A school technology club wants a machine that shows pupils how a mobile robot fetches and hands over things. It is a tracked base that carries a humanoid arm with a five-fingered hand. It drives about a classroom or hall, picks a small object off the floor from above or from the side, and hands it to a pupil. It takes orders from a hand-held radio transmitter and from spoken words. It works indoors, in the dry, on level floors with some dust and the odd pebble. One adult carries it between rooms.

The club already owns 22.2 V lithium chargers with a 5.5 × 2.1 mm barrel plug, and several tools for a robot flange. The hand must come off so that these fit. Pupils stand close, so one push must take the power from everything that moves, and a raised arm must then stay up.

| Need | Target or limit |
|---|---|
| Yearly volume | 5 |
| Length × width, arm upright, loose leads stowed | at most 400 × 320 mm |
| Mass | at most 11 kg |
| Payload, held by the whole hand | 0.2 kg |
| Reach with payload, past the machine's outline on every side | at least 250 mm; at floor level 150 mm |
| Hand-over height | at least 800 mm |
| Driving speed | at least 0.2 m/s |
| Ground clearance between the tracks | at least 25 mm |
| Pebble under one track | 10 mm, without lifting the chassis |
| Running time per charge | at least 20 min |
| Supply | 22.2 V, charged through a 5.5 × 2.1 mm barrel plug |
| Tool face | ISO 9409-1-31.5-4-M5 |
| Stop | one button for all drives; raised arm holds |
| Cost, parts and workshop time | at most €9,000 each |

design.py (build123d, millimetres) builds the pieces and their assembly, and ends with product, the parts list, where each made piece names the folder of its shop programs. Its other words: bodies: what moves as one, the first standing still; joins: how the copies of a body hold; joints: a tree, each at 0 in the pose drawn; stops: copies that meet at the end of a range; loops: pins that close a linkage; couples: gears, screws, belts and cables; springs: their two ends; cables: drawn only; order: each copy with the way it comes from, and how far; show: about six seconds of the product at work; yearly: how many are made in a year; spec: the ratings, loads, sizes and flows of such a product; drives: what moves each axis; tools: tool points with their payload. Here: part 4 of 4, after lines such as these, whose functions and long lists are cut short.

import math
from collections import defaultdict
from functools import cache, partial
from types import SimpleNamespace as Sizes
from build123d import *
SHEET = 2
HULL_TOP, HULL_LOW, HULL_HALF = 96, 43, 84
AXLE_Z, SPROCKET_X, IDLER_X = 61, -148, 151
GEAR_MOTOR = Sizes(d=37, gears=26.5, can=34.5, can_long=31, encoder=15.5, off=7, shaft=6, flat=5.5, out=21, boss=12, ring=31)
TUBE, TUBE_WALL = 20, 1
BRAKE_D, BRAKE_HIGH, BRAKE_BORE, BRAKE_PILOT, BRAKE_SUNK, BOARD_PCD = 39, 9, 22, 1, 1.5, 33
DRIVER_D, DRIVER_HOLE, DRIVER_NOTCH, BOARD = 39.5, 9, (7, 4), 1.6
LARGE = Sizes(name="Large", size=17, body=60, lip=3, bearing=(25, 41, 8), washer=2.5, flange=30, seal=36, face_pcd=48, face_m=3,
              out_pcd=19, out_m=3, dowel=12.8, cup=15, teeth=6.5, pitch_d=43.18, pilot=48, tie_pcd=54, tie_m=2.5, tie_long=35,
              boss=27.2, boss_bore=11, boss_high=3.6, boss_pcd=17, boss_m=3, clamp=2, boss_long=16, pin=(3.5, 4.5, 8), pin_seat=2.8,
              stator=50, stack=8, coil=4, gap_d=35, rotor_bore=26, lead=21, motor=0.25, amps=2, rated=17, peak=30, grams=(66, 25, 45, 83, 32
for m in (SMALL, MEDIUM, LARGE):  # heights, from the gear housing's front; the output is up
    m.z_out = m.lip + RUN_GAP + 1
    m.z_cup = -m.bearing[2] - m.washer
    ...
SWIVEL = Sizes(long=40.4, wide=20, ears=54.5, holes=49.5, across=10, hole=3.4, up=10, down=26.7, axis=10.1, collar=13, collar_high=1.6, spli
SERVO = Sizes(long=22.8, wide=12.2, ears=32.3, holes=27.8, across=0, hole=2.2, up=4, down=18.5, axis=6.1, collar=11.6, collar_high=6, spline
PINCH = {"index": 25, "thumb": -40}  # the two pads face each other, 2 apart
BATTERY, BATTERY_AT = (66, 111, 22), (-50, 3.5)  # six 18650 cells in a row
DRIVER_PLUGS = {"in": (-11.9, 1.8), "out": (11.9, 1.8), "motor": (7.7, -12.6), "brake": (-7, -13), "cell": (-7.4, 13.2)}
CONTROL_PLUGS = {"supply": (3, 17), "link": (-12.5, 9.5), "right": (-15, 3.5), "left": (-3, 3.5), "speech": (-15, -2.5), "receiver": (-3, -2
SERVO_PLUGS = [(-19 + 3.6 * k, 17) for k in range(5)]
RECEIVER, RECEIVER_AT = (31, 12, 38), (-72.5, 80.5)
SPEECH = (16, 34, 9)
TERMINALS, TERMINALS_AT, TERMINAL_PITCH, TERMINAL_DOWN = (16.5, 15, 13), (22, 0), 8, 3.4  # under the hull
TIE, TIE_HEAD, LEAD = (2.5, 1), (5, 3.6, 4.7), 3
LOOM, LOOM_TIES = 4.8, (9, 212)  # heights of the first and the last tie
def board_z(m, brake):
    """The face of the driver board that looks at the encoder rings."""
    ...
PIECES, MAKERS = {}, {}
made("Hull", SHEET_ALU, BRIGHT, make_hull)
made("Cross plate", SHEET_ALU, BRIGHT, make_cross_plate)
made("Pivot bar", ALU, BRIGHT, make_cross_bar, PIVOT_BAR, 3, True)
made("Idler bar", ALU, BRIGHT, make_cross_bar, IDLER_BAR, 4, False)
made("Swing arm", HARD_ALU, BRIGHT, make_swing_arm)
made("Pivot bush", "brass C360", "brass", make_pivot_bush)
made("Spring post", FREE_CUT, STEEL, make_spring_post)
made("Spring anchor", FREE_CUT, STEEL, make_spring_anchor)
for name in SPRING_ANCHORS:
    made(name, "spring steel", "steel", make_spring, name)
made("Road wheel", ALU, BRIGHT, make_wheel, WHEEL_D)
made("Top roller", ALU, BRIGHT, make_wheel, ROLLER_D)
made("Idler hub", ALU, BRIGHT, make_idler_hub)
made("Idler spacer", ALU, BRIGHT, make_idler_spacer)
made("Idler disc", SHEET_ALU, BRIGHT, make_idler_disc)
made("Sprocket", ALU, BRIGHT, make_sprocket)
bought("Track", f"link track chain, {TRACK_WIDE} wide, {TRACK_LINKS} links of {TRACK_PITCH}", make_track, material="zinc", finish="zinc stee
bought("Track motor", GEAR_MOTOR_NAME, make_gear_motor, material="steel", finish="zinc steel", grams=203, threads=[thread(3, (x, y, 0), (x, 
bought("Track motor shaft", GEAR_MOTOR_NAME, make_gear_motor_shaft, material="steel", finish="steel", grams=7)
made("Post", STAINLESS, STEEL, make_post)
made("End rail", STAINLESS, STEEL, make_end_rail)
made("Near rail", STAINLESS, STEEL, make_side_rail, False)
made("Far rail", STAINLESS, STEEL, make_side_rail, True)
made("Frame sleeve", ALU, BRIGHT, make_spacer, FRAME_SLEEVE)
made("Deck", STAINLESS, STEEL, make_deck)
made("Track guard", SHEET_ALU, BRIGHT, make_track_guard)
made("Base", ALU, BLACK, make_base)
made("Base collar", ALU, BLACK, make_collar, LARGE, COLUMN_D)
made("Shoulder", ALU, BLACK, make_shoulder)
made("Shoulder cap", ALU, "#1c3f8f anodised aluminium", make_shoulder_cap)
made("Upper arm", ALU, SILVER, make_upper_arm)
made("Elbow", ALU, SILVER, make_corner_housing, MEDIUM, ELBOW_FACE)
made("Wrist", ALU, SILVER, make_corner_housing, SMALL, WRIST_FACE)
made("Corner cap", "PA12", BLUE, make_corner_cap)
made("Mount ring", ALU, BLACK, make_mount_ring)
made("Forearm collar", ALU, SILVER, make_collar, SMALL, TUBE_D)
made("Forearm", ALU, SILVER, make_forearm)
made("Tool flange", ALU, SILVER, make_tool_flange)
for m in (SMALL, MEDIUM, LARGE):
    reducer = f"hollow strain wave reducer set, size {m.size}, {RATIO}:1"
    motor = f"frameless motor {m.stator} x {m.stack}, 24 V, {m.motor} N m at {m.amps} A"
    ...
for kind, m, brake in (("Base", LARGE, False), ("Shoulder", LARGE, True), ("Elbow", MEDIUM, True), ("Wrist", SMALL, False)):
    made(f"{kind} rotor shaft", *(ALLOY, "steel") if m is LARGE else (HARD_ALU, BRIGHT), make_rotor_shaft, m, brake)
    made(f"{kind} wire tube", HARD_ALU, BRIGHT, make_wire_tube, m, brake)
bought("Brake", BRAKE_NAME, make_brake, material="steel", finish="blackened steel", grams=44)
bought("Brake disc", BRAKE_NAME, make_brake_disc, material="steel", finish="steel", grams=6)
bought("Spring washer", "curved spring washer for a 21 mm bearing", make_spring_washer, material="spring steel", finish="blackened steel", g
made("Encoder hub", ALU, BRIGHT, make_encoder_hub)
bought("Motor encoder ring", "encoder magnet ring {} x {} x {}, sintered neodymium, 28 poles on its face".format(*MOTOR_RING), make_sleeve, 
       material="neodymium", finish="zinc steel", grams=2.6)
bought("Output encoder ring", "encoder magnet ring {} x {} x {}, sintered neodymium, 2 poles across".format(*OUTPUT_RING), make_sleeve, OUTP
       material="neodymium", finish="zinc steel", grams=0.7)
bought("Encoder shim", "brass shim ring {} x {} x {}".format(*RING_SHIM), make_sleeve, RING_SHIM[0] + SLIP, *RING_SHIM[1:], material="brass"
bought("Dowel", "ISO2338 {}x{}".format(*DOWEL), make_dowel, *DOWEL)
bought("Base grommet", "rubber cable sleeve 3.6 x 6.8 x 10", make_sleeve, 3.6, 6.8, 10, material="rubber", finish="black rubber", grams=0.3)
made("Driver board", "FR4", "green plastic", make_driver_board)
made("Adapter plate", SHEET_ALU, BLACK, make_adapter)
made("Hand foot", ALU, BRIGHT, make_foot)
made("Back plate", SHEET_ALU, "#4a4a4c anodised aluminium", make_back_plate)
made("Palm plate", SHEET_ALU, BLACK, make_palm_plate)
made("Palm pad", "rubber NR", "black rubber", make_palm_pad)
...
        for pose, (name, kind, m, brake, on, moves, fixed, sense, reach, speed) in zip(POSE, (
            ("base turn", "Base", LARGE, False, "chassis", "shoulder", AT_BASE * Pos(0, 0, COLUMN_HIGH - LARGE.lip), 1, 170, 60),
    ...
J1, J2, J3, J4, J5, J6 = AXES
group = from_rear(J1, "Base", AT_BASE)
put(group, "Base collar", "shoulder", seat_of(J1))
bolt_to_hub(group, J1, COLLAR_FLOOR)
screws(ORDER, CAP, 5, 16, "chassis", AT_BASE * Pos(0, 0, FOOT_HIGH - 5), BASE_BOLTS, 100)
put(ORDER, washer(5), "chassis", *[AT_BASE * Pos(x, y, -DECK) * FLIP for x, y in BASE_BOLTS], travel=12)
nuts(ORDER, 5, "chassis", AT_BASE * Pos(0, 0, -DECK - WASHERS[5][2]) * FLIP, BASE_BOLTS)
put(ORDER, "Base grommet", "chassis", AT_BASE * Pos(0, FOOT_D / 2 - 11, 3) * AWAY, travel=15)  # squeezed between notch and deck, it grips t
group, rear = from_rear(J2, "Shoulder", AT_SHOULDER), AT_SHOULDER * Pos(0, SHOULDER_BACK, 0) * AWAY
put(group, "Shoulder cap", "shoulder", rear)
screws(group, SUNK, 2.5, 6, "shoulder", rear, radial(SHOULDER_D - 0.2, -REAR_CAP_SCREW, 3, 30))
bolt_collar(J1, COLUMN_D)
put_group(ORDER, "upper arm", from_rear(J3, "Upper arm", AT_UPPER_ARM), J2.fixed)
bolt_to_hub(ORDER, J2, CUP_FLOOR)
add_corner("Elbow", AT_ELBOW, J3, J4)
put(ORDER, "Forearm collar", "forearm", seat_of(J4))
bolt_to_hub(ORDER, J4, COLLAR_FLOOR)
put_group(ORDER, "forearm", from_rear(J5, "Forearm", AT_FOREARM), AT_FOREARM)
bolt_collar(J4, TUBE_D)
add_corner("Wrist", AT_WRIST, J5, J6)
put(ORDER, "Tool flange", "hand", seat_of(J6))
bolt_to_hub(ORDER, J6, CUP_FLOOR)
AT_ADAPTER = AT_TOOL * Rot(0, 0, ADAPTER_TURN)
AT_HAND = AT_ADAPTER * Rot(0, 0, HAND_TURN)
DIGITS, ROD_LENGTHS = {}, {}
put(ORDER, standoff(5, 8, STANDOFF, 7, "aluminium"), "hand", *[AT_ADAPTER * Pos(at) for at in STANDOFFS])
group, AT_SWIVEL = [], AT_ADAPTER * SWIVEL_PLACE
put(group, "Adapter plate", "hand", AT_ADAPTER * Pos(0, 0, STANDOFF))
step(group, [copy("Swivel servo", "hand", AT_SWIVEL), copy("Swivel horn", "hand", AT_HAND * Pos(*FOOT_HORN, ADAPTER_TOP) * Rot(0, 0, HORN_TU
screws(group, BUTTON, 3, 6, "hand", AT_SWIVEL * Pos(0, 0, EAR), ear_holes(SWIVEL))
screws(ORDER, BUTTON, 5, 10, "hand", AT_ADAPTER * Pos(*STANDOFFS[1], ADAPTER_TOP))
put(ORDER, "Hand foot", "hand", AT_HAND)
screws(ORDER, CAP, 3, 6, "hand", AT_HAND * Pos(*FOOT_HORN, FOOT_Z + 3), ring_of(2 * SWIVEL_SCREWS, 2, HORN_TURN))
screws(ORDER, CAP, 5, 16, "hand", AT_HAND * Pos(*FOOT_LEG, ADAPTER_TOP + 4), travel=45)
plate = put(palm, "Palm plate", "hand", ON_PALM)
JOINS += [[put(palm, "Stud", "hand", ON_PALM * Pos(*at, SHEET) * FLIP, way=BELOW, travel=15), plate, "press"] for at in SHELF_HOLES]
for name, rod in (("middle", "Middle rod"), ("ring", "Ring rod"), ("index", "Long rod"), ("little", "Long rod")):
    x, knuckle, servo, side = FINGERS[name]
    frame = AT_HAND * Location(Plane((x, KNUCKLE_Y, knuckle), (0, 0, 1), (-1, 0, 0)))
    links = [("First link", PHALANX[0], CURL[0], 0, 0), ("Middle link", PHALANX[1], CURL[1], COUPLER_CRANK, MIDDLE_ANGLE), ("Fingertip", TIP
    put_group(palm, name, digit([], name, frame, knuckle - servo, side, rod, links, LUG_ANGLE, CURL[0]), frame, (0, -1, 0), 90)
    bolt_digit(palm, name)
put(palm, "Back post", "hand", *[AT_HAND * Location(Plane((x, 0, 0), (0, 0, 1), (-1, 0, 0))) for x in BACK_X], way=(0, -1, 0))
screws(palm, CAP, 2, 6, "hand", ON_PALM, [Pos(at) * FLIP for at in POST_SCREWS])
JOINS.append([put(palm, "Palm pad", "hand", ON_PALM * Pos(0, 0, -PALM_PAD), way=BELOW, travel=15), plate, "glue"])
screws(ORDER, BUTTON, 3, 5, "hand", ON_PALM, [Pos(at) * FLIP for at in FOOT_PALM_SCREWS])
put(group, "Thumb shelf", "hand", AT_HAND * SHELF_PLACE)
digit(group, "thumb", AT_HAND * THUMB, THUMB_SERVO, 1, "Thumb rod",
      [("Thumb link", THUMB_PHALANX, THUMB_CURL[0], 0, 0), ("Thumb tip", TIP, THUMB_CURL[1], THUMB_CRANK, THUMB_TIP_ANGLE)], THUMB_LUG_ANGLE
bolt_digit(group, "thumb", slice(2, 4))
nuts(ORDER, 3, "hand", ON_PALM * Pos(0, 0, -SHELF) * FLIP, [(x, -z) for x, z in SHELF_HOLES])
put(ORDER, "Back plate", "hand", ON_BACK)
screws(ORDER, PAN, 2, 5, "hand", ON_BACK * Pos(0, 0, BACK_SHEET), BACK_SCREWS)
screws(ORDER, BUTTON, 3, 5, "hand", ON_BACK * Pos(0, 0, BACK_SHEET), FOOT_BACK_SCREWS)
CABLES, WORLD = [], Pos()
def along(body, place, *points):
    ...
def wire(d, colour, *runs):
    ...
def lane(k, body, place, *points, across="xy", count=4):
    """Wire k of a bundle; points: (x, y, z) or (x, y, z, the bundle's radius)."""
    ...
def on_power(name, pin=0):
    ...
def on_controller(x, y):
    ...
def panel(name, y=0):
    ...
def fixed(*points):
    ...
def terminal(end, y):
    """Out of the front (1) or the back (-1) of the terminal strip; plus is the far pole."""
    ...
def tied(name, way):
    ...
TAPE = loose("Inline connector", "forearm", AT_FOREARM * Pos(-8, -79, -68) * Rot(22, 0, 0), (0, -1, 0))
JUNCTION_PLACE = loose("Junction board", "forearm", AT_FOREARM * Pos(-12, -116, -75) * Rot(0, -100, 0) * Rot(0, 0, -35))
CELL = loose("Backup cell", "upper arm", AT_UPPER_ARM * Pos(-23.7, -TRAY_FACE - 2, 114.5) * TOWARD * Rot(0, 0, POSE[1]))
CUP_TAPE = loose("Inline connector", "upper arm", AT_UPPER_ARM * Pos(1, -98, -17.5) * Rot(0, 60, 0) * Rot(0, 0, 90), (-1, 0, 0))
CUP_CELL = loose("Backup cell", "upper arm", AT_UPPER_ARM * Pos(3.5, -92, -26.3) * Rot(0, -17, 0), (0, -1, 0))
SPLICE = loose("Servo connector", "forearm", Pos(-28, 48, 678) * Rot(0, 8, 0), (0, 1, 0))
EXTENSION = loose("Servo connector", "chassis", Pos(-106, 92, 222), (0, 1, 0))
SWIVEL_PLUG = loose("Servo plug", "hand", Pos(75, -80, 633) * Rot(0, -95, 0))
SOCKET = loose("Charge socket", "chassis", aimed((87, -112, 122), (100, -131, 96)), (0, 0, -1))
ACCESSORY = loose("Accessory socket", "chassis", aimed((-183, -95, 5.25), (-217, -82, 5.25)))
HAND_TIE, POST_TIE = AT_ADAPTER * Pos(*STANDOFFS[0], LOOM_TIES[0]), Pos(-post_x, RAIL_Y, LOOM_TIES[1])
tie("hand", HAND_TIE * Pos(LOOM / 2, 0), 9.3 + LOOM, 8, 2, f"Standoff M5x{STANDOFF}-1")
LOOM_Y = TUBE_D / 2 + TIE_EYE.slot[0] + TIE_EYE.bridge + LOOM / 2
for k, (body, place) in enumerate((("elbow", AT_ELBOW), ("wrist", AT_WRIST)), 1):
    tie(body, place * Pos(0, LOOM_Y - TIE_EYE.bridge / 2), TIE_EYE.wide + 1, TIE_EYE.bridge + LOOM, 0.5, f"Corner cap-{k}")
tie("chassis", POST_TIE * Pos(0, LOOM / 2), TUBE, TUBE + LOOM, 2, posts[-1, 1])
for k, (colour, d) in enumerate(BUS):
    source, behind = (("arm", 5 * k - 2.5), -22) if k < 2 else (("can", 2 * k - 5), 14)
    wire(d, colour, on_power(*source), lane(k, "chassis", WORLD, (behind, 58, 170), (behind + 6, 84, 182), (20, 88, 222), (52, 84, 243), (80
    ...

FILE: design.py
for j in AXES:
    for name, colour, d, start in (("motor", "blue", 1.8, j.m.z_stack - j.m.coil), ("brake", "white", 1, j.m.z_back - BRAKE_HIGH / 2))[:1 + j.brake]:
        (x, y), side, depth = DRIVER_PLUGS[name], 1.5 * (name == "brake"), board_z(j.m, j.brake)
        lead = [(0, -j.m.lead, depth - start), (0, -j.m.lead, depth - j.m.z_back - 1)] if name == "motor" else [(-BOARD - 0.9, -17.5, depth - start)]
        edge = -max(17.5, j.m.lead * (name == "motor"))
        wire(d, colour, along(j.on, j.board, *lead, (-side, edge, -1), (-side, edge, 3), (x / 2, edge + 2, 6), (x, y, BOARD + 1.5)))
for x, colour in ((-1, "red"), (1, "black")):
    socket = DRIVER_PLUGS["cell"][0] - x, DRIVER_PLUGS["cell"][1] - 1.5, BOARD + 1.5
    wire(0.8, colour, along("upper arm", CELL, (x, 15, 2), (x, 45, 1)), along("upper arm", J3.board, (-6 - x, -18, 9), (-9 - x, 6, 9), socket))
    wire(0.8, colour, along("upper arm", CUP_CELL, (x, 15, 2), (x, 19, 5)), along("upper arm", AT_UPPER_ARM, (2 * x, -70, -10), (2.2 * x, -66, -1.5)),
         along("upper arm", J2.board, *[(2.2 * x, 0, board_z(LARGE, True) - LARGE.z_out + z) for z in (-3, 1, 6)], (2.2 * x, 0, -8), (2.2 * x, 0, 2.5)),
         along("shoulder", J2.board, (2 * x - 2, 5, 7), socket))

INSIDE_HAND = {"index": [(-13, 6.5, 61), (0, 4.6, 61), (11, 4.6, 61), (15, 9, 60.5)], "little": [(-5, 7.5, 59.6), (2, 4.6, 59.2), (11, 4.6, 59.2), (15.5, 11, 59.2)],
               "middle": [(-46.5, 10, 87), (-43, 6, 82.5), (-36, 3.8, 81), (-15, 3.5, 80), (5, 3.5, 74), (12, 3, 64), (17, 7, 61)],
               "ring": [(21.5, 15, 84), (22.5, 18.5, 71)], "thumb": [(-4, 30, 60), (18, 27, 61)]}
BIGHT = [(-106, 94, 195), (-107, 99, 170), (-115, 104, 160), (-123, 107, 171), (-125, 107, 212), (-124, 102, 227), (-123, 92, 231), (-123, 84, 224)]
for k, (name, d) in enumerate(DIGITS.items()):
    twist, colour = partial(lane, count=5), ("black", "#7a1020", "white", "black", "#7a1020")[k]
    wire(1.5, ("orange", "black", "orange", "brown", "black")[k], along("hand", d.servo, *[(SERVO.long / 2 - SERVO.axis + out, 0, 3 - SERVO.down) for out in (0, 1.3)]),
         along("hand", AT_HAND, *INSIDE_HAND[name], (21 + k, 17, 60 + k)), twist(k, "hand", AT_ADAPTER, (25, 22, 52, 1.6), (26, 22, 36, 1.6)),
         twist(k, "hand", HAND_TIE, (12, 3, 12, 1.6), (7, 0, 1.5, 1.6), (8, 1, -3, 1.6), (15, 9, -6.5, 1.6)), twist(k, "wrist", WORLD, (-6, 22, 820, 1.6), (-26, 33, 818, 1.6), (-37, 35, 803, 1.6)),
         twist(k, "wrist", AT_WRIST, (0, LOOM_Y + 5, 21, 1.6), *[(0, LOOM_Y, z, 1.5) for z in (5, -5)]), twist(k, "forearm", WORLD, (-20, 42, 738, 8)), twist(k, "forearm", SPLICE, (0, 0, 34, 3)))
    wire(1.5, colour, twist(k, "forearm", SPLICE, (0, 0, 0, 3)), twist(k, "elbow", WORLD, (-41, 46, 652, 2), (-54, 44, 612, 2)),
         twist(k, "elbow", AT_ELBOW, (-9, LOOM_Y + 4, 22, 1.6), *[(0, LOOM_Y, z, 1.5) for z in (5, -5)], (-9, LOOM_Y + 5, -22, 1.6)),
         twist(k + 1, "upper arm", WORLD, (-63, 46, 512, 2.5)), twist(k + 2, "upper arm", WORLD, (-72, 50, 477, 7)), twist(k + 3, "upper arm", WORLD, (-80, 55, 409, 3)),
         twist(k + 4, "chassis", WORLD, (-94, 70, 320, 6)), twist(k, "chassis", EXTENSION, (0, 0, 34, 3)))
    x, y = SERVO_PLUGS[k]
    wire(1.5, colour, twist(k, "chassis", EXTENSION, (0, 0, 0, 3)), twist(k, "chassis", WORLD, *[(*at, 1.6) for at in BIGHT]),
         twist(k, "chassis", POST_TIE, *[(5, (TUBE + LOOM) / 2, z, 1.5) for z in (3, -5)]), along("chassis", CONTROLLER, (x, y + 34, 11), (x, y + 10, 22)), on_controller(x, y))
for k, colour in enumerate(("white", "red", "black")):  # the swivel servo is locked, and its lead hangs unplugged
    wire(1.3, colour, along("hand", AT_SWIVEL, *[(SWIVEL.long / 2 - SWIVEL.axis + out, 1.3 * k - 1.3, 6 - SWIVEL.down) for out in (0, 5)]),
         along("hand", Pos(0.9 - 0.9 * k, 0, 0.9 - 0.9 * k), (-2, -76, 793), (33, -86, 772), (55, -94, 750), (74, -98, 725), (99, -92, 698), (107, -86, 674), (95, -82, 651), (82, -80, 635)),
         along("hand", SWIVEL_PLUG, (2.5 - 2.5 * k, 0, 0)))

CELLS = BATTERY_AT[0] + BATTERY[0] / 2
wire(2.2, "red", fixed((CELLS, 30, 107), (10, 27, 104), (54, 12, 103), (68, 4, 93), (84, -16, 82)), panel("fuse", -2))
wire(2.2, "red", panel("fuse", 2)[::-1], fixed((88, -13, 76), (58, 3, 81)), terminal(1, TERMINAL_PITCH / 2 + 0.5)[::-1])
wire(2.2, "red", terminal(1, TERMINAL_PITCH / 2 - 0.5), fixed((60, 1, 77), (88, 5, 76)), panel("switch", -2))
wire(2.2, "red", panel("switch", 2)[::-1], fixed((95, 8, 84), (95, -4, 96), (100, -16, 118), (90, -32, 131), (55, -47, 127), (8, -56, 124), (-33, -61, 128), (-44, -47, 143), (-32, -26, 157)),
     on_power("supply", 3.6)[::-1])
wire(2.2, "black", fixed((CELLS, 24, 107), (10, 21, 104), (54, 4, 105), (67, -2, 96), (58, -4, 87)), terminal(1, 0.5 - TERMINAL_PITCH / 2)[::-1])
wire(2.2, "black", terminal(1, -0.5 - TERMINAL_PITCH / 2), fixed((66, -10, 85), (88, -8, 94), (100, -12, 112), (96, -34, 122), (55, -54, 121), (0, -61, 120), (-37, -65, 124), (-52, -44, 139), (-38, -21, 153)),
     on_power("supply", -3.6)[::-1])
# the two barrel leads have two cores each, one to each pole
wire(LEAD, "black", along("chassis", SOCKET, (0, 0, 2), (0, 0, -8)), fixed((72, -76, 123), (72, -52, 118), (82, -24, 107), (76, -17, 92), (50, -21, 87)), tied("charge", -1),
     fixed((2, -20, 90.5), (-4, -11, 90), (0, -3.5, 90.5)), terminal(-1, -LEAD / 2)[::-1])
wire(LEAD, "black", along("chassis", ACCESSORY, (0, 0, 2), (0, 0, -10)), fixed((-150, -96, 4), (-132, -66, 10), (-110, -34, 42), (-80, -10, 76), (-40, 12, 90)), tied("accessory", 1),
     fixed((30, 14, 89), (52, 11, 88), (64, 8, 100), (78, 2, 128), (74, -3, 152), (62, -5, 160)), on_power("spare")[::-1])
for pin, colour in ((-1, "black"), (1, "green")):
    wire(1.3, colour, along("chassis", STOP_PLACE, *[(0, 3 * pin, -PANEL_PARTS["stop"].deep - out) for out in (0, 4)]),
         fixed(*[(x + pin, y + pin, z) for x, y, z in ((32, 62, 192), (96, 58, 194), (114, 56, 170), (112, 40, 132), (100, 10, 128), (82, -10, 148))]), on_power("stop", pin)[::-1])
for side, label in ((-1, "right"), (1, "left")):
    end = Pos(SPROCKET_X + GEAR_MOTOR.off, side * (HULL_HALF - SHEET - GEAR_MOTOR.gears - GEAR_MOTOR.can_long - GEAR_MOTOR.encoder), AXLE_Z)
    for pin, colour in ((-2.5, "#7a1020"), (2.5, "black")):
        y = 11 + 3.5 * side + pin / 2
        wire(1.6, colour, along("chassis", end, (pin, 0, -8), (6 + pin, -side * 8, -10)), fixed((-112, 3 * side + pin, 50), (40, y, 60), (74, y, 96), (82, y + 10, 130), (76 - 4 * side, y + 21 + 4 * side, 152 + 4 * side)), on_power(label, 1.4 * pin)[::-1])
    wire(2.4, "white", along("chassis", end, (8, 0, -4), (12, -side * 7, -6)), fixed((-116, 6 * side, 52), (-108, 4 * side + 6, 70), (-106, 4 * side + 6, 100), (-104 + 5 * side, 48, 126)),
         on_controller(*CONTROL_PLUGS[label]))
for pin, colour in ((-2.5, "red"), (2.5, "black")):
    wire(1.8, colour, on_power("servos", pin), fixed((-40, 20 + pin, 168), (-62, 52 + pin, 162), (-88, 66, 160 + pin)), on_controller(CONTROL_PLUGS["supply"][0] + 0.8 * pin, CONTROL_PLUGS["supply"][1]))
wire(3, "black", on_power("link"), fixed((-22, 22, 172), (-42, 46, 146), (-80, 58, 136), (-101, 66, 132)), on_controller(*CONTROL_PLUGS["link"]))
for pin, colour in ((-2, "black"), (0, "red"), (2, "white")):
    wire(1.3, colour, along("chassis", RECEIVER_PLACE, (-RECEIVER[0] / 2, -2, 10 + pin), (-RECEIVER[0] / 2 - 4, -5, 8 + pin)), on_controller(CONTROL_PLUGS["receiver"][0] + pin, CONTROL_PLUGS["receiver"][1]))
    wire(1.3, colour, along("chassis", SPEECH_PLACE, (-SPEECH[0] / 2, 12 + pin, 5), (-18, 18 + pin, 4)), fixed((80, 52 + pin, 118), (0, 64 + pin, 118.5), (-95, 62 + pin, 120)),
         on_controller(CONTROL_PLUGS["speech"][0] + pin, CONTROL_PLUGS["speech"][1]))

def copies(name):
    piece = MAKERS[name]()
    return [place * piece for place in PLACES[name]]


if __name__ == "__main__":
    assembly = Compound(children=[
        *copies("Hull"),  # Hull
        *copies("Cross plate"),  # Cross plate
        *copies("Main switch"),  # Main switch
        *copies("Panel nut M12"),  # Panel nut M12
        *copies("Fuse holder"),  # Fuse holder
        *copies("Button screw M3x10"),  # Button screw M3x10
        *copies("Lock nut M3"),  # Lock nut M3
        *copies("Idler bar"),  # Idler bar
        *copies("Pivot bar"),  # Pivot bar
        *copies("Track motor"),  # Track motor
        *copies("Track motor shaft"),  # Track motor shaft
        *copies("Button screw M3x5"),  # Button screw M3x5
        *copies("Sprocket"),  # Sprocket
        *copies("Set screw M4x8"),  # Set screw M4x8
        *copies("Swing arm"),  # Swing arm
        *copies("Spring post"),  # Spring post
        *copies("Slide washer"),  # Slide washer
        *copies("Road wheel"),  # Road wheel
        *copies("Bearing 624 outer ring"),  # Bearing 624 outer ring
        *copies("Bearing 624 inner ring"),  # Bearing 624 inner ring
        *copies("Axle spacer 10"),  # Axle spacer 10
        *copies("Cap screw M4x40"),  # Cap screw M4x40
        *copies("Axle spacer 12"),  # Axle spacer 12
        *copies("Lock nut M4"),  # Lock nut M4
        *copies("Pivot bush"),  # Pivot bush
        *copies("Button screw M3x12"),  # Button screw M3x12
        *copies("Washer M3"),  # Washer M3
        *copies("Spring anchor"),  # Spring anchor
        *copies("Button screw M3x20"),  # Button screw M3x20
        *copies("End spring"),  # End spring
        *copies("Spring"),  # Spring
        *copies("Top roller"),  # Top roller
        *copies("Cap screw M4x45"),  # Cap screw M4x45
        *copies("Axle spacer 15.5"),  # Axle spacer 15.5
        *copies("Idler hub"),  # Idler hub
        *copies("Axle spacer 20"),  # Axle spacer 20
        *copies("Idler disc"),  # Idler disc
        *copies("Button screw M3x6"),  # Button screw M3x6
        *copies("Cap screw M4x50"),  # Cap screw M4x50
        *copies("Idler spacer"),  # Idler spacer
        *copies("Track"),  # Track
        *copies("Edging 28x46"),  # Edging 28x46
        *copies("Edging 54x44"),  # Edging 54x44
        *copies("Terminal strip"),  # Terminal strip
        *copies("Cable tie 15x15"),  # Cable tie 15x15
        *copies("Cable tie 5x5"),  # Cable tie 5x5
        *copies("Battery"),  # Battery
        *copies("Easel"),  # Easel
        *copies("Standoff M3x15"),  # Standoff M3x15
        *copies("Button screw M3x8"),  # Button screw M3x8
        *copies("Power board"),  # Power board
        *copies("Deck"),  # Deck
        *copies("Post"),  # Post
        *copies("Near rail"),  # Near rail
        *copies("End rail"),  # End rail
        *copies("Far rail"),  # Far rail
        *copies("Track guard"),  # Track guard
        *copies("Standoff M3x12"),  # Standoff M3x12
        *copies("Frame sleeve"),  # Frame sleeve
        *copies("Button screw M4x30"),  # Button screw M4x30
        *copies("Stop button"),  # Stop button
        *copies("Panel nut M16"),  # Panel nut M16
        *copies("Receiver"),  # Receiver
        *copies("Speech module"),  # Speech module
        *copies("Controller"),  # Controller
        *copies("Base"),  # Base
        *copies("Large gear housing"),  # Large gear housing
        *copies("Large roller bearing outer ring"),  # Large roller bearing outer ring
        *copies("Large roller bearing inner ring"),  # Large roller bearing inner ring
        *copies("Large hub"),  # Large hub
        *copies("Dowel"),  # Dowel
        *copies("Large spring pin"),  # Large spring pin
        *copies("Large clamp washer"),  # Large clamp washer
        *copies("Large flexspline"),  # Large flexspline
        *copies("Base wire tube"),  # Base wire tube
        *copies("Cap screw M3x16"),  # Cap screw M3x16
        *copies("Large circular spline"),  # Large circular spline
        *copies("Base rotor shaft"),  # Base rotor shaft
        *copies("Large rotor"),  # Large rotor
        *copies("Bearing 6702 outer ring"),  # Bearing 6702 outer ring
        *copies("Bearing 6702 inner ring"),  # Bearing 6702 inner ring
        *copies("Bearing MR128 outer ring"),  # Bearing MR128 outer ring
        *copies("Bearing MR128 inner ring"),  # Bearing MR128 inner ring
        *copies("Large support plate"),  # Large support plate
        *copies("Bearing 6701 outer ring"),  # Bearing 6701 outer ring
        *copies("Bearing 6701 inner ring"),  # Bearing 6701 inner ring
        *copies("Large wave generator"),  # Large wave generator
        *copies("Set screw M2x3"),  # Set screw M2x3
        *copies("Large motor housing"),  # Large motor housing
        *copies("Lead sleeve"),  # Lead sleeve
        *copies("Spring washer"),  # Spring washer
        *copies("Large stator"),  # Large stator
        *copies("Cap screw M2.5x35"),  # Cap screw M2.5x35
        *copies("Encoder hub"),  # Encoder hub
        *copies("Encoder shim"),  # Encoder shim
        *copies("Motor encoder ring"),  # Motor encoder ring
        *copies("Output encoder ring"),  # Output encoder ring
        *copies("Board spacer 6"),  # Board spacer 6
        *copies("Driver board"),  # Driver board
        *copies("Cap screw M2x12"),  # Cap screw M2x12
        *copies("Base turn liner"),  # Base turn liner
        *copies("Countersunk screw M3x10"),  # Countersunk screw M3x10
        *copies("Large lip seal"),  # Large lip seal
        *copies("Base collar"),  # Base collar
        *copies("Cap screw M3x8"),  # Cap screw M3x8
        *copies("Cap screw M5x16"),  # Cap screw M5x16
        *copies("Washer M5"),  # Washer M5
        *copies("Lock nut M5"),  # Lock nut M5
        *copies("Base grommet"),  # Base grommet
        *copies("Shoulder"),  # Shoulder
        *copies("Shoulder wire tube"),  # Shoulder wire tube
        *copies("Shoulder rotor shaft"),  # Shoulder rotor shaft
        *copies("Brake"),  # Brake
        *copies("Brake disc"),  # Brake disc
        *copies("Board spacer 5"),  # Board spacer 5
        *copies("Cap screw M2x20"),  # Cap screw M2x20
        *copies("Shoulder lift liner"),  # Shoulder lift liner
        *copies("Shoulder cap"),  # Shoulder cap
        *copies("Countersunk screw M2.5x6"),  # Countersunk screw M2.5x6
        *copies("Upper arm"),  # Upper arm
        *copies("Medium gear housing"),  # Medium gear housing
        *copies("Medium flexspline"),  # Medium flexspline
        *copies("Elbow wire tube"),  # Elbow wire tube
        *copies("Medium circular spline"),  # Medium circular spline
        *copies("Elbow rotor shaft"),  # Elbow rotor shaft
        *copies("Medium rotor"),  # Medium rotor
        *copies("Medium support plate"),  # Medium support plate
        *copies("Medium wave generator"),  # Medium wave generator
        *copies("Medium motor housing"),  # Medium motor housing
        *copies("Medium stator"),  # Medium stator
        *copies("Elbow bend liner"),  # Elbow bend liner
        *copies("Countersunk screw M2.5x10"),  # Countersunk screw M2.5x10
        *copies("Cap screw M3x10"),  # Cap screw M3x10
        *copies("Elbow"),  # Elbow
        *copies("Small gear housing"),  # Small gear housing
        *copies("Small roller bearing outer ring"),  # Small roller bearing outer ring
        *copies("Small roller bearing inner ring"),  # Small roller bearing inner ring
        *copies("Small hub"),  # Small hub
        *copies("Small spring pin"),  # Small spring pin
        *copies("Small clamp washer"),  # Small clamp washer
        *copies("Small flexspline"),  # Small flexspline
        *copies("Wrist wire tube"),  # Wrist wire tube
        *copies("Small circular spline"),  # Small circular spline
        *copies("Wrist rotor shaft"),  # Wrist rotor shaft
        *copies("Small rotor"),  # Small rotor
        *copies("Small support plate"),  # Small support plate
        *copies("Small wave generator"),  # Small wave generator
        *copies("Small motor housing"),  # Small motor housing
        *copies("Small stator"),  # Small stator
        *copies("Cap screw M2x30"),  # Cap screw M2x30
        *copies("Forearm roll liner"),  # Forearm roll liner
        *copies("Mount ring"),  # Mount ring
        *copies("Countersunk screw M2x8"),  # Countersunk screw M2x8
        *copies("Small lip seal"),  # Small lip seal
        *copies("Corner cap"),  # Corner cap
        *copies("Cap screw M2x6"),  # Cap screw M2x6
        *copies("Forearm collar"),  # Forearm collar
        *copies("Cap screw M2.5x8"),  # Cap screw M2.5x8
        *copies("Forearm"),  # Forearm
        *copies("Wrist pitch liner"),  # Wrist pitch liner
        *copies("Wrist"),  # Wrist
        *copies("Tool flange"),  # Tool flange
        *copies("Cap screw M2.5x10"),  # Cap screw M2.5x10
        *copies("Standoff M5x35"),  # Standoff M5x35
        *copies("Adapter plate"),  # Adapter plate
        *copies("Swivel servo"),  # Swivel servo
        *copies("Swivel horn"),  # Swivel horn
        *copies("Button screw M5x10"),  # Button screw M5x10
        *copies("Hand foot"),  # Hand foot
        *copies("Cap screw M3x6"),  # Cap screw M3x6
        *copies("Palm plate"),  # Palm plate
        *copies("Stud"),  # Stud
        *copies("Knuckle block"),  # Knuckle block
        *copies("First link"),  # First link
        *copies("Cheek plate"),  # Cheek plate
        *copies("Pan screw M2.5x8"),  # Pan screw M2.5x8
        *copies("Pivot screw 7.2"),  # Pivot screw 7.2
        *copies("Middle link"),  # Middle link
        *copies("Pivot screw 4.2"),  # Pivot screw 4.2
        *copies("First coupler"),  # First coupler
        *copies("Pivot screw 1.7"),  # Pivot screw 1.7
        *copies("Fingertip"),  # Fingertip
        *copies("Tip pad"),  # Tip pad
        *copies("Second coupler"),  # Second coupler
        *copies("Servo mount"),  # Servo mount
        *copies("Finger servo"),  # Finger servo
        *copies("Finger horn"),  # Finger horn
        *copies("Rod spacer 4"),  # Rod spacer 4
        *copies("Middle rod"),  # Middle rod
        *copies("Pivot screw 5.7"),  # Pivot screw 5.7
        *copies("Rod spacer 5"),  # Rod spacer 5
        *copies("Ring rod"),  # Ring rod
        *copies("Pivot screw 6.7"),  # Pivot screw 6.7
        *copies("Long rod"),  # Long rod
        *copies("Back post"),  # Back post
        *copies("Palm pad"),  # Palm pad
        *copies("Thumb shelf"),  # Thumb shelf
        *copies("Thumb link"),  # Thumb link
        *copies("Thumb tip"),  # Thumb tip
        *copies("Thumb coupler"),  # Thumb coupler
        *copies("Thumb rod"),  # Thumb rod
        *copies("Back plate"),  # Back plate
        *copies("Pan screw M2x5"),  # Pan screw M2x5
        *copies("Inline connector"),  # Inline connector
        *copies("Junction board"),  # Junction board
        *copies("Backup cell"),  # Backup cell
        *copies("Servo connector"),  # Servo connector
        *copies("Servo plug"),  # Servo plug
        *copies("Charge socket"),  # Charge socket
        *copies("Accessory socket"),  # Accessory socket
        *copies("Cable tie 14.1x8"),  # Cable tie 14.1x8
        *copies("Cable tie 6x6.8"),  # Cable tie 6x6.8
        *copies("Cable tie 20x24.8"),  # Cable tie 20x24.8
    ])

product = {
    "name": "Tracked rover with a six-axis arm and a five-finger hand",
    "yearly": 5,
    "pieces": {name: PIECES[name] for name in PLACES},
    "bodies": dict(BODIES),
    "joins": JOINS,
    "joints": JOINTS,
    "stops": STOPS,
    "loops": LOOPS,
    "couples": COUPLES,
    "springs": SPRINGS,
    "drives": DRIVES,  # J1 and J2 peak at their drivers' current limit; J1 and J4 to J6 have no brake: without power, their reducers' friction holds them
    # Rated reach, from the base's axis with 0.2 kg: 450 ahead, 520 behind and 550 aside; at the floor 320, 430 and 450. The arm stretched level reaches 600,
    # which the road wheels' span of 180 doesn't carry. The controller works out the centre of mass from the six absolute encoders before each move, always with
    # the rated load in the hand, and keeps it 22 inside the end wheels (x from -66 to 70) and the tracks' middles; the end springs don't yield until it is 11 inside.
    # On a slope it takes the tilt sensor's lean off that margin.
    "tools": [{"on": "Palm plate-1", "at": spot(AT_HAND, -13, 45, 130), "payload_kg": 0.2}],
    # Rails
    #   battery  22.2 V from the 6S pack through the slow 5 A fuse to the terminal strip, which feeds the charge socket, and on through the main switch to the power board
    #   drives   22.2 V, 5 A and 10 A for a second, through the power board's 12 A relay, whose coil current passes the stop button (black and green pair)
    #            and a transistor that only the running controller turns on; 10 ohms charge the rail with 2.5 A at most before a transistor bridges them
    #   hand     6 V, 5 A, from a step-down converter on the drives' rail to the controller's servo plugs (red and black pair)
    #   spare    22.2 V, 1.1 A, from the drives' rail through a resettable fuse and a diode to the accessory socket; nothing can be fed back, and two sockets cannot be joined
    #   logic    5 V, 0.7 A, from a second converter ahead of the relay, for the controller, the receiver and the speech module; 3.3 V, 0.6 A, on each driver board
    # Loads
    #   J1 to J6 motors   8 A bridge and 5 A plug on each joint's driver board, blue lead, 4.1 A at most; the boards hang in a row on the four-wire bus
    #                     (22.2 V, return, CAN), 6.5 A, whose CAN pair ends in 120 ohms on the controller and on the junction board; each node has a 16 MHz crystal
    #   J2, J3 brakes     0.17 A output of their driver board, white lead; they close when the drives' rail drops
    #   joint encoders    two sensors on the back of each driver board, each beside its magnet ring; the output's is absolute
    #   backup cells      red and black pairs to the boards of J2 and J3, whose clock and log of faults they keep
    #   track motors      3.6 A bridges on the power board, limited to 2.4 A, their inputs pulled down, dark red and black pairs; their encoders on the controller, white leads
    #   finger servos     five outputs of the controller, 0.6 A each, by the loom outside the arm; the swivel servo is unplugged
    #   stop button       opens the relay, and tells the controller by the black link cable, which joins controller and power board
    #   receiver, speech  serial inputs of the controller, three wires each; the tilt sensor lies on the controller itself
    "cables": CABLES,
    "order": ORDER,
    "show": [{"move": {"right track": 360, "left track": 360}, "seconds": 1},
             {"move": {"base turn": -50, "shoulder lift": 35, "elbow bend": 70, "forearm roll": -56, "wrist pitch": 70, "tool roll": 80,
                       **{name: d.range[0] for name, d in DIGITS.items()}}, "seconds": 2},
             {"move": PINCH, "seconds": 0.7},
             {"move": {name: 15 if name == "index" else d.range[1] for name, d in DIGITS.items()}, "seconds": 0.7},
             {"move": {"base turn": 40, "shoulder lift": 0, "elbow bend": 20, "forearm roll": 0, "wrist pitch": 0, "tool roll": 0}, "seconds": 2}],
    "spec": {"grams": 8300, "volts": 22.2},
}
